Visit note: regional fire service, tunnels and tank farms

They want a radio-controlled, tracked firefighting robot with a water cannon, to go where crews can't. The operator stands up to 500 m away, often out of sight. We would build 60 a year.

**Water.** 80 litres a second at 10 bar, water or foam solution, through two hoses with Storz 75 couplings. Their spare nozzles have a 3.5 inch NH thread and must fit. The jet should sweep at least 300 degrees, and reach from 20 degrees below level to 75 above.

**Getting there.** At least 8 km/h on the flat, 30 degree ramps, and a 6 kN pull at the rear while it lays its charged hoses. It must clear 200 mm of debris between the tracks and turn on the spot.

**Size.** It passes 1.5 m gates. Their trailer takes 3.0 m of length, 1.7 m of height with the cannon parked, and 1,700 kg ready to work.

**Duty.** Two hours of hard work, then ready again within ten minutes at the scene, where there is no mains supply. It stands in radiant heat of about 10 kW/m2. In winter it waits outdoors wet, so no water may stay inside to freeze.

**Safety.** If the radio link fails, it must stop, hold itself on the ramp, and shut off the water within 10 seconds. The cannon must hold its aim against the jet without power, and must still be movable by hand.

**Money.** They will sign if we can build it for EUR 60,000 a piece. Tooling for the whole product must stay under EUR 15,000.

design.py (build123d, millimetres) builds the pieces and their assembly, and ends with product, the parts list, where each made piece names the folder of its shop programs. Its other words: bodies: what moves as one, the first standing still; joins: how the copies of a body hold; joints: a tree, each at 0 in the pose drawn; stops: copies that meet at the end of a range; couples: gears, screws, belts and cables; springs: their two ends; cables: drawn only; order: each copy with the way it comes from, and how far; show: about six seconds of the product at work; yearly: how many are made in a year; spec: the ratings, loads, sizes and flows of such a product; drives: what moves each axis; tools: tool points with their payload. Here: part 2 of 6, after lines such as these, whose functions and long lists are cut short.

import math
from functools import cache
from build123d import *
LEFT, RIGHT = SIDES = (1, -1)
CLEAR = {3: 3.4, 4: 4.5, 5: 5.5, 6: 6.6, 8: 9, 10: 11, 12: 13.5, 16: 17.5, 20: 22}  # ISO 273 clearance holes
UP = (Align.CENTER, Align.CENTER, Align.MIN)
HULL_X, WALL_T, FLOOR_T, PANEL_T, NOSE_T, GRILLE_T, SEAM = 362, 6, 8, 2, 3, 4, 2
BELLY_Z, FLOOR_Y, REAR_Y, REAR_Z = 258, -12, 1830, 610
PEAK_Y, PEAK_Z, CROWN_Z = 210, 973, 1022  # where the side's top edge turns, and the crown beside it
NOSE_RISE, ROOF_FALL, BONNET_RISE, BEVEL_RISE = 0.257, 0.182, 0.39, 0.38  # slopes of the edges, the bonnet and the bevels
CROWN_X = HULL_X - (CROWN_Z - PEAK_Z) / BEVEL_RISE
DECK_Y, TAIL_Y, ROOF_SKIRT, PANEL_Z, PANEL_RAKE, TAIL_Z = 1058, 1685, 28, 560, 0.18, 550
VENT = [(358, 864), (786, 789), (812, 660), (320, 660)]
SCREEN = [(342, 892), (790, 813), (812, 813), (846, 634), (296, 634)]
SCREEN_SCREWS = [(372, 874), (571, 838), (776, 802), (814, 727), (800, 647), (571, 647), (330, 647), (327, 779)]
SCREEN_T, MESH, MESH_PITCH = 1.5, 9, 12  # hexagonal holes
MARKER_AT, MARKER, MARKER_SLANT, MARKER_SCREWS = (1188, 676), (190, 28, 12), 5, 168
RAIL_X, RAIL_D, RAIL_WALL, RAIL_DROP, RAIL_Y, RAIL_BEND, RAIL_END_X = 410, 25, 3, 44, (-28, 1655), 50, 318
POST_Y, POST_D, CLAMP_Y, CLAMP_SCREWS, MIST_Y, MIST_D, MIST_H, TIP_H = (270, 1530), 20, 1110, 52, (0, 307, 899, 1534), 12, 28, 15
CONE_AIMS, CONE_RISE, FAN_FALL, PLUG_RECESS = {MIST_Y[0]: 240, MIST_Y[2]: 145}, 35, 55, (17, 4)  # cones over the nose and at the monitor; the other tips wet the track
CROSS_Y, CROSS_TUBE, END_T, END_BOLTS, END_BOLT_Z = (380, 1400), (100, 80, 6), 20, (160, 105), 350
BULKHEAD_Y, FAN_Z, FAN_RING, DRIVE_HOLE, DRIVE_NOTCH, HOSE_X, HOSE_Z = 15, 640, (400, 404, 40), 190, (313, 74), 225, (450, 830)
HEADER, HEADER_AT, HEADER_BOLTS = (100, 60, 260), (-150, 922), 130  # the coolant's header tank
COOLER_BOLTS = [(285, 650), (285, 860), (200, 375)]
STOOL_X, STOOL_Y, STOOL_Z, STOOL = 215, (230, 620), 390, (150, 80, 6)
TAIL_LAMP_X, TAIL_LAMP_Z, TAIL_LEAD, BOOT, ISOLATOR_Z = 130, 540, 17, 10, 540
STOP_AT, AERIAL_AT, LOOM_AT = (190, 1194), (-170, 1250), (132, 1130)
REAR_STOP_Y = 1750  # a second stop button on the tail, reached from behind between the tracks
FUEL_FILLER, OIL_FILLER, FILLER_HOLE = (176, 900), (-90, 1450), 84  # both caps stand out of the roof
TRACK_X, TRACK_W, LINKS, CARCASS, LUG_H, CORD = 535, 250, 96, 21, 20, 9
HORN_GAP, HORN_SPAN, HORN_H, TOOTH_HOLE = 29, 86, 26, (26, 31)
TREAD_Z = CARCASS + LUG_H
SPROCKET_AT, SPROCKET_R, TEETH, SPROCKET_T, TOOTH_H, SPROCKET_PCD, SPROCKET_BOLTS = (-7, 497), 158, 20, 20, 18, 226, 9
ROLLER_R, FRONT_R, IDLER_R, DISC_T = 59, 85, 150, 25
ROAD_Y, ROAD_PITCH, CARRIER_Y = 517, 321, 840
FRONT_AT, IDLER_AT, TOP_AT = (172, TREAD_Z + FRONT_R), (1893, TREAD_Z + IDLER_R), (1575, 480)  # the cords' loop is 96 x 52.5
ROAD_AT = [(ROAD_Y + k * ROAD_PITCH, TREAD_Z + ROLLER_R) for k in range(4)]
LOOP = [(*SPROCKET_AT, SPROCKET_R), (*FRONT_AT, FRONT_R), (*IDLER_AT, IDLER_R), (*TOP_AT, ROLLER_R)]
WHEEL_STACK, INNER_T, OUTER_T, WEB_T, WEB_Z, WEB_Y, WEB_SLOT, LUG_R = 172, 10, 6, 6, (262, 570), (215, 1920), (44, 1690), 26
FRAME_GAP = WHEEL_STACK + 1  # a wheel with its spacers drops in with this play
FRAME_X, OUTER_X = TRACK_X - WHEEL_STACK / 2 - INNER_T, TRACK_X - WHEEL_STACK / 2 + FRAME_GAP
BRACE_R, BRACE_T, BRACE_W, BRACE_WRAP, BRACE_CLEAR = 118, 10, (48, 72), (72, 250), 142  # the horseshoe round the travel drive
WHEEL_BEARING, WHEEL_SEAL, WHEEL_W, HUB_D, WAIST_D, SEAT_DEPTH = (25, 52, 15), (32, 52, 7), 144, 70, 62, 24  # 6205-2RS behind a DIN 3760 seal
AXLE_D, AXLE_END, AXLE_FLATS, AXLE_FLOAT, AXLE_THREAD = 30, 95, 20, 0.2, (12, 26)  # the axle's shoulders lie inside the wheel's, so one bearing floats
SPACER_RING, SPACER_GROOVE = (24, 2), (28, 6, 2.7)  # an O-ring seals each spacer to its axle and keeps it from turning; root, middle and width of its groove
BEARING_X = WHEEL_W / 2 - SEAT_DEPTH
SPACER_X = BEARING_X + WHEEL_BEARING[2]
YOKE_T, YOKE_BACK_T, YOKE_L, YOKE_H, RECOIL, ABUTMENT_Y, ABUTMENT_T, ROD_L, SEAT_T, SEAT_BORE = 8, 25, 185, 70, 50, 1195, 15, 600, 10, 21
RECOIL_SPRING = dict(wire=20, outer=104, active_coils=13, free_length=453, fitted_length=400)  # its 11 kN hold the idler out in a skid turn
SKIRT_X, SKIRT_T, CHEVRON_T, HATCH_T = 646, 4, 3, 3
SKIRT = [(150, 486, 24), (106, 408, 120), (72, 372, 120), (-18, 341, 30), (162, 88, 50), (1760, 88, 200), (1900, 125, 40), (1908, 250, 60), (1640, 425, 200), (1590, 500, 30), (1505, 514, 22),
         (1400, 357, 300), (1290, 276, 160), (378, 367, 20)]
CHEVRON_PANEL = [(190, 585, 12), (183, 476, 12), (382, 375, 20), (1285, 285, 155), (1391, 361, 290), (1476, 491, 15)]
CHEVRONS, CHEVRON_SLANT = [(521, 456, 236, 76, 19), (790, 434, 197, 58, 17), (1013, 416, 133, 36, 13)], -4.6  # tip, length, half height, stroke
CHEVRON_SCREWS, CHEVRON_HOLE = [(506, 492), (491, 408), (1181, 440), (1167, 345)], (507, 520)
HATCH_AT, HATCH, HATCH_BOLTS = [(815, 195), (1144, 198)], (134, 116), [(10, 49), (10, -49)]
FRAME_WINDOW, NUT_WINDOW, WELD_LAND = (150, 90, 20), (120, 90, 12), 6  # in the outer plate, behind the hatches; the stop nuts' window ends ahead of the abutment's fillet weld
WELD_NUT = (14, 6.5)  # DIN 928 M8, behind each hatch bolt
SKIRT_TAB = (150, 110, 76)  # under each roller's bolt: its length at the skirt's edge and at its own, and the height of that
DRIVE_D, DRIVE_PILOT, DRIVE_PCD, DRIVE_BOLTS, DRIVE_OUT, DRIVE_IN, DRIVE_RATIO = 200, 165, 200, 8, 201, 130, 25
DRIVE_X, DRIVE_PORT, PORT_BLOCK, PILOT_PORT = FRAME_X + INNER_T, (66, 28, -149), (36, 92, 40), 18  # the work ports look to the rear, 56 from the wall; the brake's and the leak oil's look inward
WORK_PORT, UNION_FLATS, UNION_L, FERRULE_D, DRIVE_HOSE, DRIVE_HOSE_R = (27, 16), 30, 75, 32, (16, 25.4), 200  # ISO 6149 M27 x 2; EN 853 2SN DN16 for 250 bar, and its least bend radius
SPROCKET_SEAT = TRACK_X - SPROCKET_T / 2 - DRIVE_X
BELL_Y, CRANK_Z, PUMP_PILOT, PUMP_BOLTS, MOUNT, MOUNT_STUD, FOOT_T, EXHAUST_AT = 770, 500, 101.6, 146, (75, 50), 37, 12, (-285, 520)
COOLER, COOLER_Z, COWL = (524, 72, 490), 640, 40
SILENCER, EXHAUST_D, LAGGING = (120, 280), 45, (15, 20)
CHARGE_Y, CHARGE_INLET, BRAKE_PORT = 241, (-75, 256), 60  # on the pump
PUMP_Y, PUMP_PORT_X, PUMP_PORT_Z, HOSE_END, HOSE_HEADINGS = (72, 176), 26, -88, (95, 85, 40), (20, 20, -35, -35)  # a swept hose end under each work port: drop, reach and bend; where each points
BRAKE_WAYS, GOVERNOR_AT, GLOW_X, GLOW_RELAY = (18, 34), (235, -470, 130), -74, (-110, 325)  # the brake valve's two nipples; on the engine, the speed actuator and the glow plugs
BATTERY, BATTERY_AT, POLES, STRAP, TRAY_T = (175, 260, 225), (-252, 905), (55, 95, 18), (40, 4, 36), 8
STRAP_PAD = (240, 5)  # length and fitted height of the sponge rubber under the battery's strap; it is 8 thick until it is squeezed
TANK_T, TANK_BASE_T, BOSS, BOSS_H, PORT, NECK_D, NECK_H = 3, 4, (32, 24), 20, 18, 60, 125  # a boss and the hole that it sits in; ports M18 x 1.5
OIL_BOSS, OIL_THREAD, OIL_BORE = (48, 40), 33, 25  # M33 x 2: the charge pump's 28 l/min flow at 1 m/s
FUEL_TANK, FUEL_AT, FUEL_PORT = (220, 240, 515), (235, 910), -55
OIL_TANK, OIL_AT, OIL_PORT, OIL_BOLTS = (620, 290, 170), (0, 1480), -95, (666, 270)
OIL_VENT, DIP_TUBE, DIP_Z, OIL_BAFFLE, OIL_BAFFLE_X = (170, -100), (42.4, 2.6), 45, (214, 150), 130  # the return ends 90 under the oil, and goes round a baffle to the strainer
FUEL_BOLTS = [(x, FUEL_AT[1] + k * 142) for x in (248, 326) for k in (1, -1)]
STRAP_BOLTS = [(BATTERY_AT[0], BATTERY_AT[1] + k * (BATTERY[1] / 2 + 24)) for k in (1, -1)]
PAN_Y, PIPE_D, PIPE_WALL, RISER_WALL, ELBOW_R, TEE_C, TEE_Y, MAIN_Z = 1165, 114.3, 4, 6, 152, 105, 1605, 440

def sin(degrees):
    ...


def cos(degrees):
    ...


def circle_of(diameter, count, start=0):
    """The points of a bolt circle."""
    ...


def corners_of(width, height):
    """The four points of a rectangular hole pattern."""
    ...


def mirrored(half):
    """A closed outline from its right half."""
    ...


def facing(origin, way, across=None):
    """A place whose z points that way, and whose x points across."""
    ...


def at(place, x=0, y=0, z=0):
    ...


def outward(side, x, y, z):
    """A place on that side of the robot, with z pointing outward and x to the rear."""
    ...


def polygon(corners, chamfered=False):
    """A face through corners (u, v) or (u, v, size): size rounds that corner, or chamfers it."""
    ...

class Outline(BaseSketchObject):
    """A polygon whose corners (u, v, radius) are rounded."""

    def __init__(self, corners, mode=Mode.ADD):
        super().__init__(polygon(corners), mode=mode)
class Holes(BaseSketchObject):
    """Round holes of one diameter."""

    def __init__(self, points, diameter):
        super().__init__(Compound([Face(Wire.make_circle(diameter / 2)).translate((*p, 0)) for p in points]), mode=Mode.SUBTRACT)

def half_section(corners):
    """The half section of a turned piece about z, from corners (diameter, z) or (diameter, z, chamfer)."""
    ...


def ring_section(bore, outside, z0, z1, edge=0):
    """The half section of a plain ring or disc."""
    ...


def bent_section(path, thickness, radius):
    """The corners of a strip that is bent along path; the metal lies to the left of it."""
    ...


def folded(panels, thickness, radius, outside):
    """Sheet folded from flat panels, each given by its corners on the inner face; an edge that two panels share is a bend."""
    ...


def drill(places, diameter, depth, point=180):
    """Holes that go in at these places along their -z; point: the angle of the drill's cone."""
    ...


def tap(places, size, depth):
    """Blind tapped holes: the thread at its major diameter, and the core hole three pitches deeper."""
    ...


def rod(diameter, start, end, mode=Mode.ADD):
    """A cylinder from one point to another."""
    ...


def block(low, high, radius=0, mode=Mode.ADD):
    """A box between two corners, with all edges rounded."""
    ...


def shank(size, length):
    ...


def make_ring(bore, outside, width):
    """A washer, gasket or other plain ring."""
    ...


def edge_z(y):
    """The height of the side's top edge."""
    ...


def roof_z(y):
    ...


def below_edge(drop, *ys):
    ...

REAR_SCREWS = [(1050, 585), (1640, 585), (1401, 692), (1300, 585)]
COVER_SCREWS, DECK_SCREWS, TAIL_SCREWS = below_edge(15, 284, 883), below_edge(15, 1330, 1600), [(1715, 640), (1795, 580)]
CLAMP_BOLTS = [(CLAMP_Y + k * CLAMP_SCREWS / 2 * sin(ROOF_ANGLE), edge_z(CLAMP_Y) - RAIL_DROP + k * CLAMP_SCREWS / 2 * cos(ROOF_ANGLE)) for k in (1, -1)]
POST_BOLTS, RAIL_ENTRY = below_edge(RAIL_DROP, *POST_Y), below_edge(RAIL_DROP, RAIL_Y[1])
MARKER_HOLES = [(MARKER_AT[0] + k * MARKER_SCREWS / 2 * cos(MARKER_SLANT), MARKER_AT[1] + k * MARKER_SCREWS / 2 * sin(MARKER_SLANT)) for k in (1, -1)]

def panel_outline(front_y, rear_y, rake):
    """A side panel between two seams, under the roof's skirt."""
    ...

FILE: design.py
@cache
def make_rear_panel():
    with BuildPart() as panel:
        with BuildSketch():
            Outline(panel_outline(DECK_Y, TAIL_Y, False))
            with Locations(*RAIL_ENTRY):
                RectangleRounded(RAIL_D + 5, 2 * RAIL_D, 10, mode=Mode.SUBTRACT)
            Holes(REAR_SCREWS + CLAMP_BOLTS[1:], CLEAR[6])
            Holes(POST_BOLTS[1:], CLEAR[8])
            Holes(MARKER_HOLES, CLEAR[4])
            Holes([MARKER_AT], 12)
        extrude(amount=PANEL_T)
    return panel.part


def mesh_rows():
    """The screen's holes, as rows of (first y, z, count) that fill the vent."""
    (ay, az), (by, bz), (cy, cz), (dy, dz) = VENT
    rows = []
    for k in range(int((az - dz) / (MESH_PITCH * cos(30)))):
        z = dz + 7 + k * MESH_PITCH * cos(30)
        front = dy + (ay - dy) * (z - dz) / (az - dz) + 6
        rear = min(cy + (by - cy) * (z - cz) / (bz - cz) - 6, ay + (by - ay) * (z + 6 - az) / (bz - az))
        first = (math.ceil(front / MESH_PITCH - k % 2 / 2) + k % 2 / 2) * MESH_PITCH
        if rear > first:
            rows.append((first, z, int((rear - first) / MESH_PITCH) + 1))
    return rows


@cache
def make_screen():
    cell = Wire.make_polygon(circle_of(MESH / cos(30), 6, 30))
    cells = [cell.translate((y + k * MESH_PITCH, z, 0)) for y, z, count in mesh_rows() for k in range(count)]
    screws = [Wire.make_circle(CLEAR[5] / 2).translate((*p, 0)) for p in SCREEN_SCREWS]
    with BuildPart() as screen:
        extrude(Face(polygon(SCREEN).outer_wire(), cells + screws), SCREEN_T, dir=(0, 0, 1), clean=False)
    return screen.part


def on_roof(x, y):
    """A place on the outside of the roof's flat."""
    return facing((x, y, roof_z(y)), (0, ROOF_FALL, 1), (1, 0, 0)) * Pos(0, 0, PANEL_T)


def roof_panels(front_y, rear_y, crown_y, rake):
    """A flat top, two bevels and two skirts."""
    top = lambda side: [(side * CROWN_X, y, roof_z(y)) for y in (front_y, crown_y)]
    eave = lambda side: [(side * HULL_X, y, edge_z(y)) for y in (rear_y, front_y)]
    hem = lambda side: [(side * HULL_X, y, edge_z(y) - ROOF_SKIRT) for y in (front_y - PANEL_RAKE * ROOF_SKIRT + 1, rear_y - rake * PANEL_RAKE * ROOF_SKIRT)]
    return [top(LEFT) + top(RIGHT)[::-1], *(top(side) + eave(side) for side in SIDES), *(eave(side) + hem(side) for side in SIDES)]


def skirt_holes(points):
    drill([outward(side, HULL_X + PANEL_T, *p) for p in points for side in SIDES], CLEAR[6], PANEL_T)


def tail_crown_y():
    """Where the tail's slope meets the roof's flat."""
    return TAIL_Y - (CROWN_Z - PEAK_Z) / ((edge_z(TAIL_Y) - REAR_Z) / (REAR_Y - TAIL_Y) - ROOF_FALL)


@cache
def make_engine_cover():
    with BuildPart() as cover:
        add(folded(roof_panels(PEAK_Y + SEAM, DECK_Y, DECK_Y, True), PANEL_T, 2, (0, 0, 1)))
        with BuildSketch(Plane(on_roof(0, PAN_Y))):
            with Locations((0, -80)):
                Rectangle(PIPE_D + 6, 110)  # a tongue that closes the deck's slot
            Circle(PIPE_D / 2 + 5, mode=Mode.SUBTRACT)
        extrude(amount=-PANEL_T)
        drill([on_roof(*FUEL_FILLER)], FILLER_HOLE, PANEL_T)
        skirt_holes(COVER_SCREWS)
    return cover.part


@cache
def make_rear_deck():
    with BuildPart() as deck:
        add(folded(roof_panels(DECK_Y + SEAM, TAIL_Y - SEAM, tail_crown_y() - SEAM, False), PANEL_T, 2, (0, 0, 1)))
        with BuildSketch(Plane(on_roof(0, PAN_Y))):
            with Locations((0, -100)):
                SlotCenterToCenter(200, PIPE_D + 10, rotation=90)  # round the riser
        extrude(amount=-PANEL_T, mode=Mode.SUBTRACT)
        drill([on_roof(*OIL_FILLER)], FILLER_HOLE, PANEL_T)
        drill([on_roof(*STOP_AT)], 22.3, PANEL_T)
        drill([on_roof(*AERIAL_AT)], 16.5, PANEL_T)
        drill([on_roof(*LOOM_AT)], 25.5, PANEL_T)
        skirt_holes(DECK_SCREWS + CLAMP_BOLTS[:1])
    return deck.part


def on_tail(y):
    """A place on the outside of the tail's slope, on the centre line."""
    fall = (edge_z(TAIL_Y) - REAR_Z) / (REAR_Y - TAIL_Y)
    return facing((0, y, REAR_Z + fall * (REAR_Y - y)), (0, fall, 1), (1, 0, 0)) * Pos(0, 0, PANEL_T)


@cache
def make_tail():
    y = tail_crown_y()
    side_edge = lambda side: [(side * HULL_X, TAIL_Y, edge_z(TAIL_Y)), (side * HULL_X, REAR_Y, REAR_Z)]
    half = lambda side: [(side * CROWN_X, y, roof_z(y)), *side_edge(side)]
    flange = lambda side: side_edge(side) + [(side * HULL_X, REAR_Y, TAIL_Z), (side * HULL_X, TAIL_Y + SEAM, TAIL_Z)]
    with BuildPart() as tail:
        add(folded([half(LEFT) + half(RIGHT)[::-1], flange(LEFT), flange(RIGHT)], PANEL_T, 2, (0, 0, 1)))
        drill([on_tail(REAR_STOP_Y)], 22.3, PANEL_T)
        skirt_holes(TAIL_SCREWS)
    return tail.part


def rail_path(side):
    """The spray rail follows the side's top edge, and turns in through the wall at the rear."""
    points = [(side * RAIL_X, y, z) for y, z in below_edge(RAIL_DROP, RAIL_Y[0], PEAK_Y, RAIL_Y[1])]
    return points + [(side * RAIL_END_X, *points[-1][1:])]


def on_rail(side, y):
    """A place on the rail's centre line, with z square to it and upward."""
    return facing((side * RAIL_X, *below_edge(RAIL_DROP, y)[0]), (0, edge_z(y) - edge_z(y + 1), 1), (1, 0, 0))


@cache
def make_spray_rail(side):
    with BuildPart() as rail:
        with BuildLine() as path:
            FilletPolyline(rail_path(side), radius=RAIL_BEND)
        with BuildSketch(Plane(rail_path(side)[0], z_dir=(0, 1, NOSE_RISE))):
            Circle(RAIL_D / 2)
            Circle(RAIL_D / 2 - RAIL_WALL, mode=Mode.SUBTRACT)
        sweep(path=path.wire())
        drill([on_rail(side, y) * Pos(0, 0, RAIL_D / 2) for y in MIST_Y], 8, RAIL_D / 2)
    return rail.part


@cache
def make_rail_plug():
    bore = RAIL_D - 2 * RAIL_WALL - 0.4
    with BuildPart() as plug:
        revolve(half_section([(0, -6), (bore, -6, 1), (bore, 0), (RAIL_D + 2, 0), (RAIL_D + 2, 6, 1.5), (0, 6)]), Axis.Z)
        drill([(0, 0, 6)], *PLUG_RECESS)
    return plug.part


@cache
def make_hose_tail():
    """: it takes the mist hose."""
    bore = RAIL_D - 2 * RAIL_WALL - 0.4
    with BuildPart() as tail:
        revolve(half_section([(7, -6), (bore, -6, 1), (bore, 0), (RAIL_D, 0), (RAIL_D, 4, 1), (10, 4), (10, 16), (11.5, 16), (11.5, 18), (9.5, 24), (7, 24)]), Axis.Z)
    return tail.part


@cache
def make_rail_post():
    length = RAIL_X - RAIL_D / 2 - HULL_X - PANEL_T
    with BuildPart() as post:
        revolve(ring_section(0, POST_D, 0, length, 0.5), Axis.Z)
        tap([facing((0, 0, 0), (0, 0, -1))], 8, 15)
    return post.part


@cache
def make_mist_nozzle():
    """The stem that is welded to the rail; a spray tip screws into it."""
    with BuildPart() as nozzle:
        revolve(half_section([(4, -3), (7.8, -3, 0.5), (7.8, 0), (MIST_D, 0), (MIST_D, MIST_H, 0.5), (4, MIST_H)]), Axis.Z)
        tap([(0, 0, MIST_H)], 8, 10)
    return nozzle.part


def tip_body():
    """What both kinds of spray tip share: the thread, flats for a spanner, and the feed."""
    revolve(half_section([(0, 0), (MIST_D, 0), (MIST_D, TIP_H, 1.5), (0, TIP_H)]), Axis.Z)
    shank(8, 7)
    rod(4, (0, 0, -7), (0, 0, 5), Mode.SUBTRACT)
    for side in SIDES:
        block((-MIST_D, side * 6 - 1, 0), (MIST_D, side * 6 + 1, 5), mode=Mode.SUBTRACT)


@cache
def make_spray_tip():
    """A full cone leaves its sunk mouth upward, toward +x."""
    mouth = Pos(0, 0, 8) * Rot(0, 90 - CONE_RISE, 0)
    with BuildPart() as tip:
        tip_body()
        rod(2.5, (0, 0, 4), (0, 0, 9), Mode.SUBTRACT)
        spun(mouth, half_section([(0, 0), (1.5, 0), (1.5, 4.5), (9, 9), (0, 9)]), Mode.SUBTRACT)
    return tip.part


@cache
def make_track_spray_tip():
    """A flat fan leaves its slit downward, toward +x."""
    with BuildPart() as tip:
        tip_body()
        rod(1.5, (0, 0, 4), (0, 0, 12.5), Mode.SUBTRACT)
        with Locations(Pos(0, 0, 12) * Rot(0, FAN_FALL, 0) * Pos(-1, 0, 0)):
            Box(2 * MIST_D, 2 * MIST_D, 1, align=(Align.MIN, Align.CENTER, Align.CENTER), mode=Mode.SUBTRACT)
    return tip.part


@cache
def make_pipe_clamp(z0, z1):
    """One layer of a DIN 3015 pipe clamp; z = 0 is the pipe's centre."""
    with BuildPart() as clamp:
        with BuildSketch(Plane.XY.offset(z0)):
            RectangleRounded(26, CLAMP_SCREWS + 18, 3)
            Holes([(0, k * CLAMP_SCREWS / 2) for k in (1, -1)], 7)
        extrude(amount=z1 - z0)
        rod(RAIL_D, (-30, 0, 0), (30, 0, 0), Mode.SUBTRACT)
    return clamp.part


@cache
def make_led_lamp(size, screws, count):
    """A row of LEDs behind a clear lens; two sunk screws hold it, and a rubber boot takes its lead through the plate."""
    length, width, height = size
    with BuildPart() as lamp:
        with BuildSketch():
            RectangleRounded(length, width, 3)
        extrude(amount=height)
        with Locations((0, 0, height)), GridLocations(length / (count + 1.4), 0, count, 1):
            Cone(0.3 * width, 0.2 * width, 2.5, align=UP)
        rod(7.6, (0, 0, 0), (0, 0, -BOOT))
        for diameter, depth in ((CLEAR[4], height), (7.6, 4)):
            drill([(k * screws / 2, 0, height) for k in (1, -1)], diameter, depth)
    return lamp.part


@cache
def make_round_lamp(diameter, length, boot=0):
    """A sealed lamp or camera with a tapped M8 back; boot: how far below that a rubber boot takes its lead through the plate."""
    with BuildPart() as lamp:
        revolve(half_section([(0, 0), (0.8 * diameter, 0, 2), (0.8 * diameter, 0.2 * length), (0.96 * diameter, 0.4 * length), (0.96 * diameter, 0.55 * length), (0.84 * diameter, 0.6 * length),
                              (0.84 * diameter, 0.75 * length), (diameter, 0.8 * length), (diameter, length, 1.5), (0.8 * diameter, length), (0.8 * diameter, length - 2), (0.5 * diameter, length + 1), (0, length + 2.5)]), Axis.Z)
        drill([facing((0, 0, 0), (0, 0, -1))], 8, 14)
        if boot:
            rod(10, (0, boot, 0), (0, boot, -BOOT))
    return lamp.part


# ---------------------------------------------------------------- track units

def loop_headings():
    """The heading of the track, in degrees in (y, z), as it leaves each wheel."""
    headings = []
    for (y0, z0, r0), (y1, z1, r1) in zip(LOOP, LOOP[1:] + LOOP[:1]):
        headings.append(math.degrees(math.atan2(z1 - z0, y1 - y0) + math.asin((r0 - r1) / math.hypot(y1 - y0, z1 - z0))))
    return headings


def on_wheel(wheel, heading, depth):
    y, z, r = wheel
    return Vector(y + (r + depth) * sin(heading), z - (r + depth) * cos(heading))


def loop_face(depth):
    """What the track encloses at this depth under its inner face."""
    headings, edges = loop_headings(), []
    for k, wheel in enumerate(LOOP):
        wrap = (headings[k] - headings[k - 1]) % 360
        edges.append(Edge.make_three_point_arc(*(on_wheel(wheel, headings[k] - wrap * share, depth) for share in (1, 0.5, 0))))
        edges.append(Edge.make_line(on_wheel(wheel, headings[k], depth), on_wheel(LOOP[(k + 1) % len(LOOP)], headings[k], depth)))
    return Face(Wire(edges))


def link_places(shift=0):
    """Each link on the inner face, evenly spaced along the cords: x runs along the track, y points inward."""
    headings, runs = loop_headings(), []
    for k, wheel in enumerate(LOOP):
        runs.append((math.radians((headings[k] - headings[k - 1]) % 360) * (wheel[2] + CORD), wheel, headings[k - 1], True))
        runs.append(((on_wheel(LOOP[(k + 1) % len(LOOP)], headings[k], 0) - on_wheel(wheel, headings[k], 0)).length, wheel, headings[k], False))
    pitch, places = sum(run[0] for run in runs) / LINKS, []
    for n in range(LINKS):
        s, k = (n + shift) * pitch, 0
        while s > runs[k][0]:
            s, k = s - runs[k][0], k + 1
        _, wheel, heading, curved = runs[k]
        heading += math.degrees(s / (wheel[2] + CORD)) * curved
        places.append(Location(on_wheel(wheel, heading, 0) + Vector(cos(heading), sin(heading)) * (0 if curved else s), (0, 0, heading)))
    return places


def tapered(foot, top, y0, y1):
    """A block between two outlines (along the track, across it)."""
    return Solid.make_loft([Wire.make_polygon([(x, y, z) for x, z in outline]) for outline, y in ((foot, y0), (top, y1))], ruled=True)


@cache
def make_track():
    half, inner, outer = TRACK_W / 2, HORN_GAP / 2, HORN_SPAN / 2
    lug_foot, lug_top = [(-32, 16), (32, 16), (44, 62), (32, half - 1), (-32, half - 1), (-26, 62)], [(-23, 21), (21, 21), (33, 62), (21, half - 14), (-25, half - 14), (-15, 62)]
    rib_foot, rib_top = [(-13, 17), (13, 17), (13, 95), (-13, 95)], [(-6, 20), (6, 20), (6, 75), (-6, 75)]
    horn_foot, horn_top = [(-10, inner), (10, inner), (10, outer), (-10, outer)], [(-7, inner + 6), (7, inner + 6), (7, outer - 8), (-7, outer - 8)]
    flip = lambda outline, side: [(x, side * z) for x, z in outline]
    lugs, ribs, horns = ({side: tapered(flip(foot, side), flip(top, side), y0, y1) for side in SIDES} for foot, top, y0, y1 in
                         ((lug_foot, lug_top, 12 - CARCASS, -TREAD_Z), (rib_foot, rib_top, 3 - CARCASS, -CARCASS - 5), (horn_foot, horn_top, -2, HORN_H)))
    hole = Solid.make_box(TOOTH_HOLE[1], CARCASS + 8, TOOTH_HOLE[0], Plane((-TOOTH_HOLE[1] / 2, -CARCASS - 3, -TOOTH_HOLE[0] / 2)))
    with BuildPart() as track:
        extrude(loop_face(CARCASS), half, both=True)
        extrude(loop_face(0), half, both=True, mode=Mode.SUBTRACT)
        add([hole.moved(place) for place in link_places(0.5)], mode=Mode.SUBTRACT, clean=False)
        add([shape.moved(place) for n, place in enumerate(link_places()) for shape in (lugs[SIDES[n % 2]], ribs[-SIDES[n % 2]], *horns.values())], clean=False)
        add(Solid.make_box(2400, 20, 2 * TRACK_W, Plane((-200, -20, -TRACK_W))), mode=Mode.SUBTRACT, clean=False)  # the lugs flatten on the floor
    return track.part


def sprocket_phase():
    """The angle at which a tooth stands in a hole in the middle of the wrap."""
    p = link_places(0.5)[3].position
    return math.degrees(math.atan2(p.Y - SPROCKET_AT[1], p.X - SPROCKET_AT[0]))


@cache
def make_sprocket():
    """. The links seat on the root circle."""
    root, tip, step = SPROCKET_R - 0.1, SPROCKET_R + TOOTH_H, 360 / TEETH
    polar = lambda r, a: (r * cos(a), r * sin(a))
    with BuildPart() as sprocket:
        with BuildSketch():
            Outline([(*polar(r, k * step + a), radius) for k in range(TEETH) for r, a, radius in ((root, -4.4, 8), (tip, -1.7, 4), (tip, 1.7, 4), (root, 4.4, 8))])
            Holes([(0, 0)], DRIVE_D + 0.5)
            Holes(circle_of(SPROCKET_PCD, SPROCKET_BOLTS), CLEAR[12])
        extrude(amount=SPROCKET_T)
    return sprocket.part


def carrier_at():
    """The top run's middle roller."""
    heading = loop_headings()[-1]
    return CARRIER_Y, TOP_AT[1] + (CARRIER_Y - TOP_AT[0]) * math.tan(math.radians(heading))


ROLLERS_AT = [*ROAD_AT, TOP_AT, carrier_at()]
AXLES_AT = [*ROLLERS_AT, FRONT_AT]
FRAME_BOLTS = [(y + dy, END_BOLT_Z + dz) for y in CROSS_Y for dy, dz in corners_of(*END_BOLTS)]


def axle_slot(length):
    """An open slot along +x for an axle's flats: its round end seats the axle, and after this length it widens to a lead-in."""
    half, r = AXLE_FLATS / 2 + 0.2, WHEEL_BEARING[0] / 2 - 0.05
    side = [(-math.sqrt(r * r - half * half), half), (length, half), (length + 10, half + 3), (length + 60, half + 3)]
    corners = side + [(u, -v) for u, v in reversed(side)]
    return Face(Wire([*Wire.make_polygon(corners, close=False).edges(), Edge.make_three_point_arc(corners[-1], (-r, 0), corners[0])]))


def frame_plate(outline):
    """What both frame plates share: lugs, and a slot for each axle, which its load presses home."""
    Outline(outline)
    with Locations(*ROAD_AT):
        Circle(LUG_R)
    with Locations(*[Location(p, 90 if p[1] > WEB_Z[0] else -90) for p in AXLES_AT]):
        add(axle_slot(14), mode=Mode.SUBTRACT)
    with Locations((IDLER_AT[0] - RECOIL, IDLER_AT[1])):
        add(axle_slot(RECOIL + 55), mode=Mode.SUBTRACT)


FRAME_REAR = [(140, 88, 40), (1800, 88, 100), (1960, 135, 30), (1960, 245, 30), (1600, 514, 50), (860, 566, 200)]


@cache
def make_inner_plate():
    with BuildPart() as plate:
        with BuildSketch():
            frame_plate([(-190, 640, 125), (-60, 350, 125), *FRAME_REAR])
            with Locations(SPROCKET_AT):
                Circle(BRACE_R + BRACE_T + 8)
            Holes([SPROCKET_AT], DRIVE_PILOT + 0.4)
            Holes([(SPROCKET_AT[0] + y, SPROCKET_AT[1] + z) for y, z in circle_of(DRIVE_PCD, DRIVE_BOLTS, 22.5)], CLEAR[12])
            Holes(FRAME_BOLTS, CLEAR[16])
            with Locations((720, 400), (1060, 385)):
                RectangleRounded(270, 150, 40, mode=Mode.SUBTRACT)
        extrude(amount=INNER_T)
    return plate.part


@cache
def make_outer_plate():
    with BuildPart() as plate:
        with BuildSketch():
            frame_plate([(195, 578, 15), (190, 380, 60), (60, 220, 40), *FRAME_REAR])
            Holes(FRAME_BOLTS, 42)  # the socket wrench passes here
            Holes(CHEVRON_SCREWS, 6)  # M6
            with Locations(HATCH_AT[0]):
                RectangleRounded(*FRAME_WINDOW, mode=Mode.SUBTRACT)
            with Locations((ABUTMENT_Y - WELD_LAND - NUT_WINDOW[0] / 2, HATCH_AT[1][1])):
                RectangleRounded(*NUT_WINDOW, mode=Mode.SUBTRACT)
        extrude(amount=OUTER_T)
    return plate.part


@cache
def make_frame_web():
    """. Its two prongs run on beside the idler, and stiffen the plates against its side thrust."""
    (front, rear), (low, high), (width, start) = WEB_Y, WEB_Z, WEB_SLOT
    with BuildPart() as web:
        with BuildSketch():
            Outline(bent_section([(front, high), (front, low), (rear, low)], WEB_T, 10))
        extrude(amount=FRAME_GAP)
        with BuildSketch(Plane.XZ.offset(-low)), Locations((rear, FRAME_GAP / 2)):
            SlotOverall(2 * (rear - start), width)
        extrude(amount=-WEB_T, mode=Mode.SUBTRACT)
    return web.part


@cache
def make_drive_brace(side):
    """. A horseshoe on edge round the travel drive; behind the sprocket its legs widen to the outer plate, and box the mount in."""
    narrow, wide = BRACE_W
    with BuildPart() as brace:
        revolve(ring_section(2 * BRACE_R, 2 * (BRACE_R + BRACE_T), 0, narrow).rotate(Axis.Z, BRACE_WRAP[0]), Axis.Z, BRACE_WRAP[1] - BRACE_WRAP[0])
        for angle, way in zip(BRACE_WRAP, (-1, 1)):
            out, along = Vector(cos(angle), sin(angle)), Vector(-sin(angle), cos(angle)) * way
            length = (WEB_Y[0] - SPROCKET_AT[0] - BRACE_R * out.X - max(BRACE_T * out.X, 0)) / along.X
            with BuildSketch(Plane(out * BRACE_R, along, out * way)):
                Outline([(0, 0), (length, 0), (length, FRAME_GAP), (BRACE_CLEAR, FRAME_GAP), (BRACE_CLEAR, wide, 12), (narrow + 6, narrow), (0, narrow)])
            extrude(amount=BRACE_T * way)
        if side == RIGHT:
            mirror(about=Plane.XY.offset(FRAME_GAP / 2), mode=Mode.REPLACE)
    return brace.part


@cache
def make_abutment():
    with BuildPart() as plate:
        with BuildSketch():
            Outline(mirrored([(FRAME_GAP / 2, -40), (FRAME_GAP / 2, WEB_Z[0] - IDLER_AT[1] - 10), (FRAME_GAP / 2 - 10, WEB_Z[0] - IDLER_AT[1])]))
            Holes([(0, 0)], CLEAR[20])
        extrude(amount=ABUTMENT_T)
    return plate.part


def wheel_bore(shoulder=BEARING_X):
    """The bore that all wheels share, from +z to -z: two seats with shoulders, each for a bearing and its seal."""
    seat, half = WHEEL_BEARING[1] - 0.025, WHEEL_W / 2  # P7
    end = [(seat, half, 1), (seat, shoulder), (WHEEL_BEARING[1] - 8, shoulder)]
    return end + [(c[0], -c[1], *c[2:]) for c in reversed(end)]


@cache
def make_roller():
    """. Its two treads straddle the guide horns."""
    half, flank = WHEEL_W / 2, HORN_SPAN / 2 + 3
    tread = [(2 * ROLLER_R, -half, 2), (2 * ROLLER_R, -flank), (WAIST_D, -flank)]
    with BuildPart() as roller:
        revolve(half_section([*wheel_bore(), *tread, *((c[0], -c[1], *c[2:]) for c in reversed(tread))]), Axis.Z)
    return roller.part


@cache
def make_wheel_hub(shoulder):
    with BuildPart() as hub:
        revolve(half_section([*wheel_bore(shoulder), (HUB_D, -WHEEL_W / 2, 1), (HUB_D, WHEEL_W / 2, 1)]), Axis.Z)
    return hub.part


@cache
def make_wheel_disc(radius):
    """. It runs between the guide horns."""
    with BuildPart() as disc:
        with BuildSketch():
            Circle(radius)
            Holes([(0, 0)], HUB_D + 0.4)
            if radius > 100:
                Holes(circle_of(1.2 * radius, 6), 0.4 * radius)
        extrude(amount=DISC_T)
    return disc.part


@cache
def make_axle_blank(inboard, outboard, bearing_x):
    seat, shoulder = WHEEL_BEARING[0], bearing_x - AXLE_FLOAT
    end = lambda half, k: [(0, k * half), (seat - 0.1, k * half, 1), (seat - 0.1, k * (SPACER_X + 2)), (seat, k * (SPACER_X + 1)), (seat, k * shoulder), (AXLE_D, k * shoulder)]
    with BuildPart() as blank:
        revolve(half_section(end(inboard, -1) + end(outboard, 1)[::-1]), Axis.Z)
        tap([facing((0, 0, -inboard), (0, 0, -1)), (0, 0, outboard)], *AXLE_THREAD)
    return blank.part


@cache
def make_axle(inboard, outboard, bearing_x):
    """. The flats at its ends lie in the frame's slots, which carry the load and keep it from turning."""
    with BuildPart() as axle:
        add(make_axle_blank(inboard, outboard, bearing_x))
        with Locations(*[(i * (AXLE_FLATS + AXLE_D) / 2, 0, k * (FLATS_X + AXLE_D / 2)) for i in (1, -1) for k in (1, -1)]):
            Box(AXLE_D, AXLE_D, AXLE_D, mode=Mode.SUBTRACT)
    return axle.part


@cache
def make_sleeve(bore, outside, length, groove=None):
    lead_in = 0.5 * (bore > 12)
    with BuildPart() as sleeve:
        revolve(half_section([(bore, 0, lead_in), (outside, 0, 0.5), (outside, length, 0.5), (bore, length, lead_in)]), Axis.Z)
        if groove:
            root, middle, width = groove
            revolve(ring_section(0, root, middle - width / 2, middle + width / 2), Axis.Z, mode=Mode.SUBTRACT)
    return sleeve.part


AXLE_SPACER = (WHEEL_BEARING[0] + 0.1, WHEEL_SEAL[0], WHEEL_STACK / 2 - SPACER_X, SPACER_GROOVE)  # the seal's lip runs on it
IDLER_SPACER = (*AXLE_SPACER[:2], AXLE_SPACER[2] - YOKE_T - 1.5, SPACER_GROOVE)
AXLE_OUT, FLATS_X, YOKE_W = TRACK_X + AXLE_END - AXLE_FLOAT, WHEEL_STACK / 2 - 1, WHEEL_STACK - 2
SKIRT_SPACER, PANEL_SPACER = (13, 24, SKIRT_X - AXLE_OUT), (CLEAR[6], 18, SKIRT_X - OUTER_X - OUTER_T)
IDLER_AXLE = (TRACK_X - FRAME_X + 0.5, OUTER_X + OUTER_T - TRACK_X + 0.5)  # a washer on each end slides outside its plate, and ties the two together


@cache
def make_yoke_fork():
    """. Two of them press on the idler's axle."""
    with BuildPart() as fork:
        with BuildSketch():
            Outline([(YOKE_BACK_T - YOKE_L, -YOKE_H / 2), (25, -YOKE_H / 2, 8), (25, YOKE_H / 2, 8), (YOKE_BACK_T - YOKE_L, YOKE_H / 2)])
            with Locations((20.25, 0)):
                SlotCenterToCenter(40, WHEEL_BEARING[0] + 0.4, mode=Mode.SUBTRACT)
        extrude(amount=YOKE_T)
    return fork.part


@cache
def make_yoke_back():
    """. The tension rod is screwed into it, and locked by a nut."""
    with BuildPart() as back:
        with BuildSketch():
            Rectangle(YOKE_W, YOKE_H)
            Holes([(0, 0)], 20)  # M20
        extrude(amount=YOKE_BACK_T)
    return back.part


@cache
def make_spring_seat():
    """. Its spigot centres the spring."""
    outer, spigot = RECOIL_SPRING["outer"], RECOIL_SPRING["outer"] - 2 * RECOIL_SPRING["wire"] - 2
    with BuildPart() as seat:
        revolve(half_section([(SEAT_BORE, -SEAT_T), (outer, -SEAT_T, 0.5), (outer, 0, 0.5), (spigot, 0), (spigot, 15, 2), (SEAT_BORE, 15)]), Axis.Z)
    return seat.part


@cache
def make_threaded_rod():
    with BuildPart() as stud:
        shank(20, ROD_L)
    return stud.part


@cache
def make_recoil_spring():
    return make_ring(RECOIL_SPRING["outer"] - 2 * RECOIL_SPRING["wire"], RECOIL_SPRING["outer"], RECOIL_SPRING["fitted_length"])


@cache
def make_skirt():
    with BuildPart() as skirt:
        with BuildSketch():
            Outline(SKIRT)
            with Locations(TOP_AT):
                Circle(LUG_R)
            with Locations(*[(y, 0) for y, _ in ROAD_AT]):
                Outline(mirrored([(SKIRT_TAB[0] / 2, 90), (SKIRT_TAB[1] / 2, SKIRT_TAB[2], 10)]))
            Holes([*ROAD_AT, TOP_AT], CLEAR[12])
            Holes([(y + dy, z + dz) for y, z in HATCH_AT for dy, dz in HATCH_BOLTS], CLEAR[8])
            with Locations(*HATCH_AT):
                RectangleRounded(110, 70, 12, mode=Mode.SUBTRACT)
        extrude(amount=SKIRT_T)
    return skirt.part

@cache
def make_chevron_panel():
    with BuildPart() as panel:
        with BuildSketch():
            Outline(CHEVRON_PANEL)
            for y, z, length, height, stroke in CHEVRONS:
                notch = length * (stroke - 8) / (height - 8)
                with Locations(Location((y, z), CHEVRON_SLANT)):
                    Outline([(0, 8), (length, height), (length, height - stroke), (notch, 0), (length, stroke - height), (length, -height), (0, -8)], mode=Mode.SUBTRACT)
            Holes([*CHEVRON_SCREWS, CHEVRON_HOLE], CLEAR[6])
        extrude(amount=CHEVRON_T)
    return panel.part


@cache
def make_weld_nut():
    with BuildPart() as nut:
        with BuildSketch():
            RectangleRounded(WELD_NUT[0], WELD_NUT[0], 1.5)
            Holes([(0, 0)], 8)  # M8
        extrude(amount=WELD_NUT[1])
    return nut.part


@cache
def make_hatch():
    with BuildPart() as hatch:
        with BuildSketch():
            RectangleRounded(HATCH[0], HATCH[1] + 6, 8)
            Holes(HATCH_BOLTS, CLEAR[8])
        extrude(amount=HATCH_T)
    return hatch.part


MOTOR_PORTS = [facing((DRIVE_PORT[0], k * DRIVE_PORT[1], DRIVE_PORT[2]), (1, 0, 0), (0, 1, 0)) for k in (1, -1)]


@cache
def make_drive_housing():
    """: the piston motor's case with its ports, the frame flange, the hub's spindle and the last planet carrier."""
    with BuildPart() as housing:
        revolve(half_section([(0, -DRIVE_IN), (140, -DRIVE_IN, 8), (140, -INNER_T), (DRIVE_PILOT, -INNER_T, 1), (DRIVE_PILOT, 0), (230, 0, 1), (230, 20, 2), (140, 20), (140, 34), (120, 34), (120, 108),
                              (34, 108), (34, 20), (104, 20), (104, -100), (0, -100)]), Axis.Z)
        (x, _, z), (depth, width, length) = DRIVE_PORT, PORT_BLOCK
        block((x - depth, -width / 2, z - length / 2), (x, width / 2, z + length / 2 + 8), 3)  # both work ports, the brake's release port and the leak oil's
        drill(MOTOR_PORTS, *WORK_PORT)
        with Locations((0, 0, 108)), PolarLocations(49, 3):
            Cylinder(9, 38, align=UP)  # planet pins
        drill([facing((x, y, 0), (0, 0, -1)) for x, y in circle_of(DRIVE_PCD, DRIVE_BOLTS, 22.5)], 12, 20)
    return housing.part


def union_nut():
    """The stud that goes into a work port, and the swivel nut on it."""
    shank(WORK_PORT[0], WORK_PORT[1] - 1)
    Cylinder(12, 14, align=UP)
    for z, height in ((0, 10), (13, 21)):
        extrude(polygon(circle_of(UNION_FLATS / cos(30), 6)).translate((0, 0, z)), height)


@cache
def make_hose_union():
    """. A straight hose end, with its crimped ferrule."""
    with BuildPart() as union:
        union_nut()
        revolve(ring_section(0, FERRULE_D, 33, UNION_L, 2), Axis.Z)
        Hole(DRIVE_HOSE[0] / 2 - 1)
    return union.part


@cache
def make_hose_elbow():
    """. A swept hose end; its ferrule points along +x."""
    (drop, reach, bend), bore = HOSE_END, DRIVE_HOSE[0] - 2
    with BuildPart() as elbow:
        union_nut()
        rod(FERRULE_D, (bend + 3, 0, drop), (reach, 0, drop))
        for diameter, mode in ((bore + 5, Mode.ADD), (bore, Mode.SUBTRACT)):
            path = Wire([Edge.make_line((0, 0, 1 - WORK_PORT[1]), (0, 0, drop - bend)), Edge.make_tangent_arc((0, 0, drop - bend), (0, 0, 1), (bend, 0, drop)), Edge.make_line((bend, 0, drop), (reach, 0, drop))])
            add(Solid.sweep(Face(Wire.make_circle(diameter / 2, Plane(path @ 0))), path), mode=mode)
    return elbow.part


@cache
def make_drive_rotor():
    """: cylinder block, nine pistons, brake discs, and the shaft with the first sun."""
    with BuildPart() as rotor:
        revolve(half_section([(0, -99.8), (86, -99.8), (86, -70), *(c for z in (-70, -62, -54) for c in ((102, z), (102, z + 4), (86, z + 4), (86, z + 8))), (86, -30), (33.8, -30), (33.8, 100),
                              (22, 100), (22, DRIVE_OUT - 7), (0, DRIVE_OUT - 7)]), Axis.Z)
        for k, (x, y) in enumerate(circle_of(62, 9)):
            rod(14, (x, y, -31), (x, y, -2 + 12 * cos(40 * k)))
    return rotor.part


@cache
def make_drive_planet():
    return make_ring(18.1, 66, 32)


@cache
def make_drive_first_stage():
    """: three planets on their carrier, and the second sun."""
    with BuildPart() as stage:
        revolve(half_section([(22.2, 112), (31.6, 112), (31.6, 149), (130, 149), (130, 157), (22.2, 157)]), Axis.Z)
        with Locations((0, 0, 157)), PolarLocations(46.7, 3):
            Cylinder(35.4, 24, align=UP)
    return stage.part


@cache
def make_drive_case():
    """The turning gear case, with the ring gear, the sprocket's flange and the bolted cover."""
    seam = DRIVE_OUT - 12
    with BuildPart() as case:
        revolve(half_section([(141, 22), (DRIVE_D, 22, 2), (DRIVE_D, SPROCKET_SEAT - 22), (250, SPROCKET_SEAT - 22, 2), (250, SPROCKET_SEAT, 1), (DRIVE_D, SPROCKET_SEAT), (DRIVE_D, seam - 1), (DRIVE_D - 2, seam),
                              (DRIVE_D, seam + 1), (DRIVE_D, DRIVE_OUT, 1), (14, DRIVE_OUT), (14, DRIVE_OUT - 1), (0, DRIVE_OUT - 1), (0, seam + 5.1), (22.1, seam + 5.1), (22.1, seam),
                              (164.6, seam), (164.6, 108), (165, 108), (165, 86), (156, 86), (156, 56), (165, 56), (165, 34), (141, 34)]), Axis.Z)
        drill([(x, y, SPROCKET_SEAT) for x, y in circle_of(SPROCKET_PCD, SPROCKET_BOLTS)], 12, 22)
        for points, recess, head, key in ((circle_of(180, 12, 90 - sprocket_phase()), 11, 9.5, 5), (circle_of(152, 2, 32 - sprocket_phase()), 26, 22, 8)):  # screws, and oil plugs
            drill([(x, y, DRIVE_OUT) for x, y in points], recess, 3)
            add([Solid.make_cylinder(head / 2, 2.5, Plane((x, y, DRIVE_OUT - 3))) for x, y in points])
            extrude([polygon(circle_of(key / cos(30), 6)).translate((x, y, DRIVE_OUT)) for x, y in points], -3.5, mode=Mode.SUBTRACT)
    return case.part


# ---------------------------------------------------------------- engine bay

@cache
def make_engine():
    """Four cylinders in line; the origin is the middle of the pump's flange."""
    foot_z = STOOL_Z + MOUNT[1] - CRANK_Z
    with BuildPart() as engine:
        block((-105, -620, -62), (105, -60, 220), 8)  # crankcase
        block((-92, -600, -140), (92, -130, -50), 20)  # sump
        block((-90, -612, 210), (90, -90, 295), 8)  # head
        block((-60, -595, 280), (60, -105, 345), 18)  # rocker cover
        block((-95, -650, -50), (135, -610, 200), 14)  # timing case
        rod(320, (0, -70, 0), (0, 0, 0))  # flywheel housing
        rod(130, (0, -690, 0), (0, -640, 0))  # crank pulley
        rod(96, (0, -705, FAN_Z - CRANK_Z), (0, -640, FAN_Z - CRANK_Z))  # water pump
        rod(120, (-150, -690, 120), (-150, -580, 120))  # alternator
        rod(80, (-135, -250, 20), (-135, -60, 20))  # starter
        block((95, -520, 70), (170, -350, 190), 10)  # injection pump
        rod(54, (160, *GOVERNOR_AT[1:]), GOVERNOR_AT)  # its actuator sets the engine's speed
        rod(78, (95, -280, 40), (190, -280, 40))  # oil filter
        for side in SIDES:
            rod(52, (side * 110, -570, 258), (side * 110, -130, 258))  # manifolds
            for y in STOOL_Y:
                block((min(side * 100, side * 250), y - BELL_Y - 35, foot_z), (max(side * 100, side * 250), y - BELL_Y + 35, foot_z + FOOT_T))
        for k in range(4):
            rod(18, (74, -530 + 120 * k, 290), (74, -530 + 120 * k, 335))  # injectors
            rod(10, (GLOW_X, -530 + 120 * k, 290), (GLOW_X, -530 + 120 * k, 312))  # glow plugs
        block((GLOW_X - 6, -540, 308), (GLOW_X + 6, GLOW_RELAY[0], 314))  # their covered bar
        block((GLOW_X - 13, GLOW_RELAY[0] - 15, 290), (GLOW_X + 13, GLOW_RELAY[0] + 15, GLOW_RELAY[1]), 2)  # and its relay
        rod(40, (0, -520, 340), (0, -520, 362))  # oil filler
        drill([(side * STOOL_X, y - BELL_Y, foot_z + FOOT_T) for side in SIDES for y in STOOL_Y], CLEAR[12], FOOT_T)
        drill([facing((0, 0, 0), (0, 1, 0))], PUMP_PILOT + 0.1, 12)
        drill([facing((0, 0, 0), (0, 1, 0))], 22.2, 45)
        drill([facing((side * PUMP_BOLTS / 2, 0, 0), (0, 1, 0)) for side in SIDES], 12, 24)
    return engine.part


@cache
def make_fan():
    with BuildPart() as fan:
        Cylinder(55, 36, align=UP)
        for k in range(7):
            with Locations(Rot(0, 0, 360 * k / 7) * Pos(114, 0, 18) * Rot(22, 0, 0)):
                Box(144, 76, 3)
    return fan.part


def exhaust_shape(lagged):
    """The silencer and its tailpipe, bare or lagged."""
    (x, y), (diameter, length), (on_can, on_pipe) = (EXHAUST_AT[0], EXHAUST_AT[1] - BELL_Y), SILENCER, (lagged * t for t in LAGGING)
    rod(diameter + 2 * on_can, (x + 10, -480 - on_can, 215), (x + 10, length - 480 + on_can, 215))
    rod(EXHAUST_D + 2 * on_pipe, (x, y, 200), (x, y, BELLY_Z - CRANK_Z + 24 * lagged))


@cache
def make_silencer():
    x, y = EXHAUST_AT[0], EXHAUST_AT[1] - BELL_Y
    with BuildPart() as silencer:
        exhaust_shape(False)
        rod(44, (x + 10, -420, 248), (-120, -420, 248))
        rod(52, (-110, -570, 258), (-110, -130, 258), Mode.SUBTRACT)  # it sits on the manifold
        rod(EXHAUST_D - 4, (x, y, 190), (x, y, BELLY_Z - CRANK_Z), Mode.SUBTRACT)
    return silencer.part


@cache
def make_exhaust_jacket():
    """. It is laced round the silencer and the tailpipe, and keeps their outside under 100 C."""
    with BuildPart() as jacket:
        exhaust_shape(True)
        add(make_silencer(), mode=Mode.SUBTRACT)
        rod(EXHAUST_D, (EXHAUST_AT[0], EXHAUST_AT[1] - BELL_Y, 195), (EXHAUST_AT[0], EXHAUST_AT[1] - BELL_Y, BELLY_Z - CRANK_Z), Mode.SUBTRACT)
    return jacket.part


@cache
def make_air_cleaner():
    with BuildPart() as cleaner:
        rod(130, (260, -480, 245), (260, -240, 245))
        rod(140, (260, -245, 245), (260, -200, 245))
        rod(48, (250, -420, 258), (136, -420, 258))
    return cleaner.part


@cache
def make_engine_mount():
    with BuildPart() as mount:
        revolve(half_section([(0, 0), (MOUNT[0], 0), (MOUNT[0], 3), (MOUNT[0] - 8, MOUNT[1] / 2), (MOUNT[0], MOUNT[1] - 3), MOUNT, (0, MOUNT[1])]), Axis.Z)
        shank(12, MOUNT_STUD)
        drill([(0, 0, MOUNT[1])], 12, 16)
    return mount.part


PUMP_PORTS = [facing((side * PUMP_PORT_X, y, PUMP_PORT_Z), (0, 0, -1), (0, -1, 0)) for y in PUMP_Y for side in SIDES]


@cache
def make_pump():
    """Two swash-plate pumps and a charge pump on one shaft; the charge oil passes a fine filter, and a port of it feeds the brake valve."""
    with BuildPart() as pump:
        with BuildSketch(Plane.XZ):
            SlotOverall(PUMP_BOLTS + 32, 40)
            Circle(62)
            Holes([(side * PUMP_BOLTS / 2, 0) for side in SIDES], CLEAR[12])
        extrude(amount=-16)
        rod(PUMP_PILOT, (0, -9, 0), (0, 0, 0))
        rod(22, (0, -41, 0), (0, 0, 0))
        rod(90, (0, 10, 0), (0, 256, 0))
        block((-20, 80, 70), (20, 106, 92), 2)  # the solenoids' plug
        for y in PUMP_Y:
            block((-57, y - 50, -72), (57, y + 50, 76), 10)
            rod(36, (-105, y, 54), (105, y, 54))  # proportional solenoids
        for port in PUMP_PORTS:
            rod(38, port.position, at(port, z=-28))
        drill(PUMP_PORTS, *WORK_PORT)
        block((CHARGE_INLET[0] - 22, CHARGE_Y - 14, -22), (BRAKE_PORT, CHARGE_INLET[1], 22), 2)
        rod(60, (0, CHARGE_Y + 2, -78), (0, CHARGE_Y + 2, -180))  # charge filter
        rod(26, (0, CHARGE_Y + 2, -30), (0, CHARGE_Y + 2, -80))
        drill([facing((*CHARGE_INLET, 0), (0, 1, 0))], OIL_BORE, 20)
        drill([facing((BRAKE_PORT, CHARGE_Y, 0), (1, 0, 0))], PORT, 15)
    return pump.part


@cache
def make_brake_valve():
    """. Three ways: charge pressure comes in at the stud, the brakes hang on the nipple at -y, and the one at +y leads to the tank."""
    z, reach = BRAKE_WAYS
    with BuildPart() as valve:
        shank(PORT, 12)
        block((-16, -16, 0), (16, 16, 2 * z), 2)
        revolve(ring_section(0, 36, 2 * z - 2, 57, 2), Axis.Z)  # coil
        for side in SIDES:
            rod(13, (0, side * 10, z), (0, side * reach, z))
            rod(6, (0, side * 6, z), (0, side * reach, z), Mode.SUBTRACT)
        rod(6, (0, 0, -12), (0, 0, z - 6), Mode.SUBTRACT)
    return valve.part


@cache
def make_cooler():
    """Radiator and oil cooler in one frame; z = 0 is the back of its cowl, which draws on the whole core and ends in a ring round the fan."""
    width, depth, height = COOLER
    with BuildPart() as cooler:
        block((-width / 2, -height / 2, 0), (width / 2, height / 2, COWL + depth))
        with BuildSketch():
            for x, z in COOLER_BOLTS:
                with Locations(*[(side * (x - 15 * (z > FAN_Z)), z - COOLER_Z + 15 * (z < FAN_Z)) for side in SIDES]):
                    RectangleRounded(*((54, 36) if z > FAN_Z else (36, 54)), 6)
                Holes([(side * x, z - COOLER_Z) for side in SIDES], CLEAR[6])
        extrude(amount=5)
        block((3 - width / 2, 3 - height / 2, 3), (width / 2 - 3, height / 2 - 3, COWL), mode=Mode.SUBTRACT)
        rod(FAN_RING[1], (0, FAN_Z - COOLER_Z, -FAN_RING[2]), (0, FAN_Z - COOLER_Z, 0))
        rod(FAN_RING[0], (0, FAN_Z - COOLER_Z, -FAN_RING[2]), (0, FAN_Z - COOLER_Z, 3), Mode.SUBTRACT)
        for x, z in corners_of(2 * HOSE_X, HOSE_Z[1] - HOSE_Z[0]):
            rod(32, (x, z, 0), (x, z, COWL))  # hose stubs
        with BuildSketch(Plane.XY.offset(COWL + depth)), GridLocations(12, 0, 42, 1):
            Rectangle(6, height - 90)  # air passages between the tubes
        extrude(amount=-depth, mode=Mode.SUBTRACT)
    return cooler.part


@cache
def make_header_tank():
    """. It stands out from the bulkhead, so that its cap lies under the engine cover; y points down."""
    width, height, length = HEADER
    with BuildPart() as tank:
        with BuildSketch():
            RectangleRounded(HEADER_BOLTS + 24, height, 8)
            Holes([(k * HEADER_BOLTS / 2, 0) for k in (1, -1)], CLEAR[6])
        extrude(amount=5)
        with BuildSketch():
            RectangleRounded(width, height, 12)
        extrude(amount=length)
        rod(32, (0, 0, length - 28), (0, -height / 2 - 12, length - 28))
        rod(46, (0, -height / 2 - 10, length - 28), (0, -height / 2 - 24, length - 28))  # pressure cap
    return tank.part


@cache
def make_battery():
    width, length, height = BATTERY
    with BuildPart() as battery:
        with BuildSketch():
            RectangleRounded(width, length, 8)
        extrude(amount=height)
        chamfer(battery.edges().group_by(Axis.Z)[-1], 4)
        with Locations(*[(POLES[0], k * POLES[1], height) for k in (1, -1)]):
            Cone(9.5, 8.5, POLES[2], align=UP)
    return battery.part


@cache
def make_pole_clamp(length):
    """The long one carries two cube fuses, each under its cable's stud."""
    with BuildPart() as clamp:
        block((-15, -16, 1), (15, length, POLES[2]), 2)
        Cone(9.5, 8.5, POLES[2], align=UP, mode=Mode.SUBTRACT)
    return clamp.part


@cache
def make_battery_frame():
    with BuildPart() as frame:
        with BuildSketch():
            RectangleRounded(BATTERY[0] + 26, BATTERY[1] + 2 * STRAP[2] + 10, 12)
            RectangleRounded(BATTERY[0] + 0.6, BATTERY[1] + 0.6, 6, mode=Mode.SUBTRACT)
            Holes([(0, y - BATTERY_AT[1]) for _, y in STRAP_BOLTS], CLEAR[8])
        extrude(amount=TRAY_T)
    return frame.part


@cache
def make_battery_strap():
    width, t, foot = STRAP
    half, height = BATTERY[1] / 2 + 1 + t, BATTERY[2] + STRAP_PAD[1] + t - TRAY_T
    with BuildPart() as strap:
        with BuildSketch(Plane.YZ):
            Outline(bent_section([(half + foot, t), (half, t), (half, height), (-half, height), (-half, t), (-half - foot, t)], t, t))
        extrude(amount=width / 2, both=True)
        drill([(0, y - BATTERY_AT[1], t) for _, y in STRAP_BOLTS], CLEAR[8], t)
    return strap.part


@cache
def make_strap_pad():
    with BuildPart() as pad:
        Box(STRAP[0], *STRAP_PAD, align=UP)
    return pad.part


@cache
def make_tank_wall(size, port_x, hole):
    """Two of these, each with a long and a short side, close a tank all round."""
    width, length, height = size
    with BuildPart() as wall:
        with BuildSketch():
            Outline(bent_section([(TANK_T - width / 2, -length / 2), (width / 2, -length / 2), (width / 2, length / 2 - TANK_T)], TANK_T, 3))
        extrude(amount=height)
        drill([facing((port_x, -length / 2, 45), (0, -1, 0))], hole, TANK_T)
    return wall.part


@cache
def make_tank_top(size, filler, port, hole, *small_ports):
    with BuildPart() as top:
        with BuildSketch():
            RectangleRounded(size[0] + 8, size[1] + 8, 4)
            Holes([filler], NECK_D - 3.6)
            Holes([port], hole)
            if small_ports:
                Holes(small_ports, BOSS[1])
        extrude(amount=TANK_T)
    return top.part


@cache
def make_fuel_tank_base():
    bolts = [(x - FUEL_AT[0], y - FUEL_AT[1]) for x, y in FUEL_BOLTS]
    x, y, ear = FUEL_TANK[0] / 2 + 5, FUEL_TANK[1] / 2 + 5, bolts[0][1] + 16
    with BuildPart() as base:
        with BuildSketch():
            Outline([(-x, -y, 4), (-5, -y, 4), (-5, -ear, 8), (x, -ear, 8), (x, ear, 8), (-5, ear, 8), (-5, y, 4), (-x, y, 4)])
            Holes(bolts, CLEAR[8])
            Holes([(0, 0)], BOSS[1])
        extrude(amount=TANK_BASE_T)
    return base.part


@cache
def make_oil_tank_base():
    with BuildPart() as base:
        with BuildSketch():
            RectangleRounded(OIL_BOLTS[0] + 30, OIL_TANK[1] + 24, 8)
            Holes(corners_of(*OIL_BOLTS), CLEAR[6])
        extrude(amount=TANK_BASE_T)
    return base.part


DIP_L = OIL_TANK[2] - DIP_Z


@cache
def make_dip_tube():
    """. It hangs from the lid, and its mitre turns the oil toward the wall at +x."""
    diameter, wall = DIP_TUBE
    with BuildPart() as tube:
        revolve(ring_section(diameter - 2 * wall, diameter, -DIP_L - diameter, 0), Axis.Z)
        split(bisect_by=Plane((0, 0, -DIP_L), z_dir=(-1, 0, 1)))
    return tube.part


@cache
def make_oil_baffle():
    """. It stands on the base against the front wall; the notch clears their seam."""
    length, height = OIL_BAFFLE
    with BuildPart() as baffle:
        with BuildSketch():
            Outline([(12, 0), (length, 0), (length, height, 10), (0, height), (0, 12)])
        extrude(amount=TANK_T)
    return baffle.part


@cache
def make_port_boss(size, thread, height=BOSS_H):
    outside, spigot = size[0], size[1] - 0.4
    with BuildPart() as boss:
        revolve(half_section([(thread, -3), (spigot, -3, 0.5), (spigot, 0), (outside, 0), (outside, height, 1), (thread, height)]), Axis.Z)
    return boss.part


@cache
def make_filler_neck():
    with BuildPart() as neck:
        revolve(half_section([(50, -3), (NECK_D - 4, -3, 0.5), (NECK_D - 4, 0), (NECK_D, 0), (NECK_D, NECK_H - 20), (NECK_D - 3, NECK_H - 20), (NECK_D - 3, NECK_H - 15), (NECK_D, NECK_H - 15),
                              (NECK_D, NECK_H, 1.2), (50, NECK_H, 0.5)]), Axis.Z)
    return neck.part


@cache
def make_filler_cap():
    with BuildPart() as cap:
        revolve(half_section([(NECK_D, -13), (74, -13, 1), (74, 14, 4), (0, 14), (0, 0), (NECK_D, 0)]), Axis.Z)
        with PolarLocations(40, 8):
            Cylinder(6, 30, mode=Mode.SUBTRACT)
    return cap.part


@cache
def make_port_fitting(diameter, length, bore):
    """What screws into a port: a hose nipple, a plug, a sensor or a valve."""
    with BuildPart() as fitting:
        extrude(polygon(circle_of(24 / cos(30), 6)), 9)
        shank(PORT, 12)
        if length:
            revolve(half_section([(0, 9), (diameter, 9, 1), (diameter, 9 + length, 2), (0, 9 + length)]), Axis.Z)
        if bore:
            Hole(bore / 2)
    return fitting.part
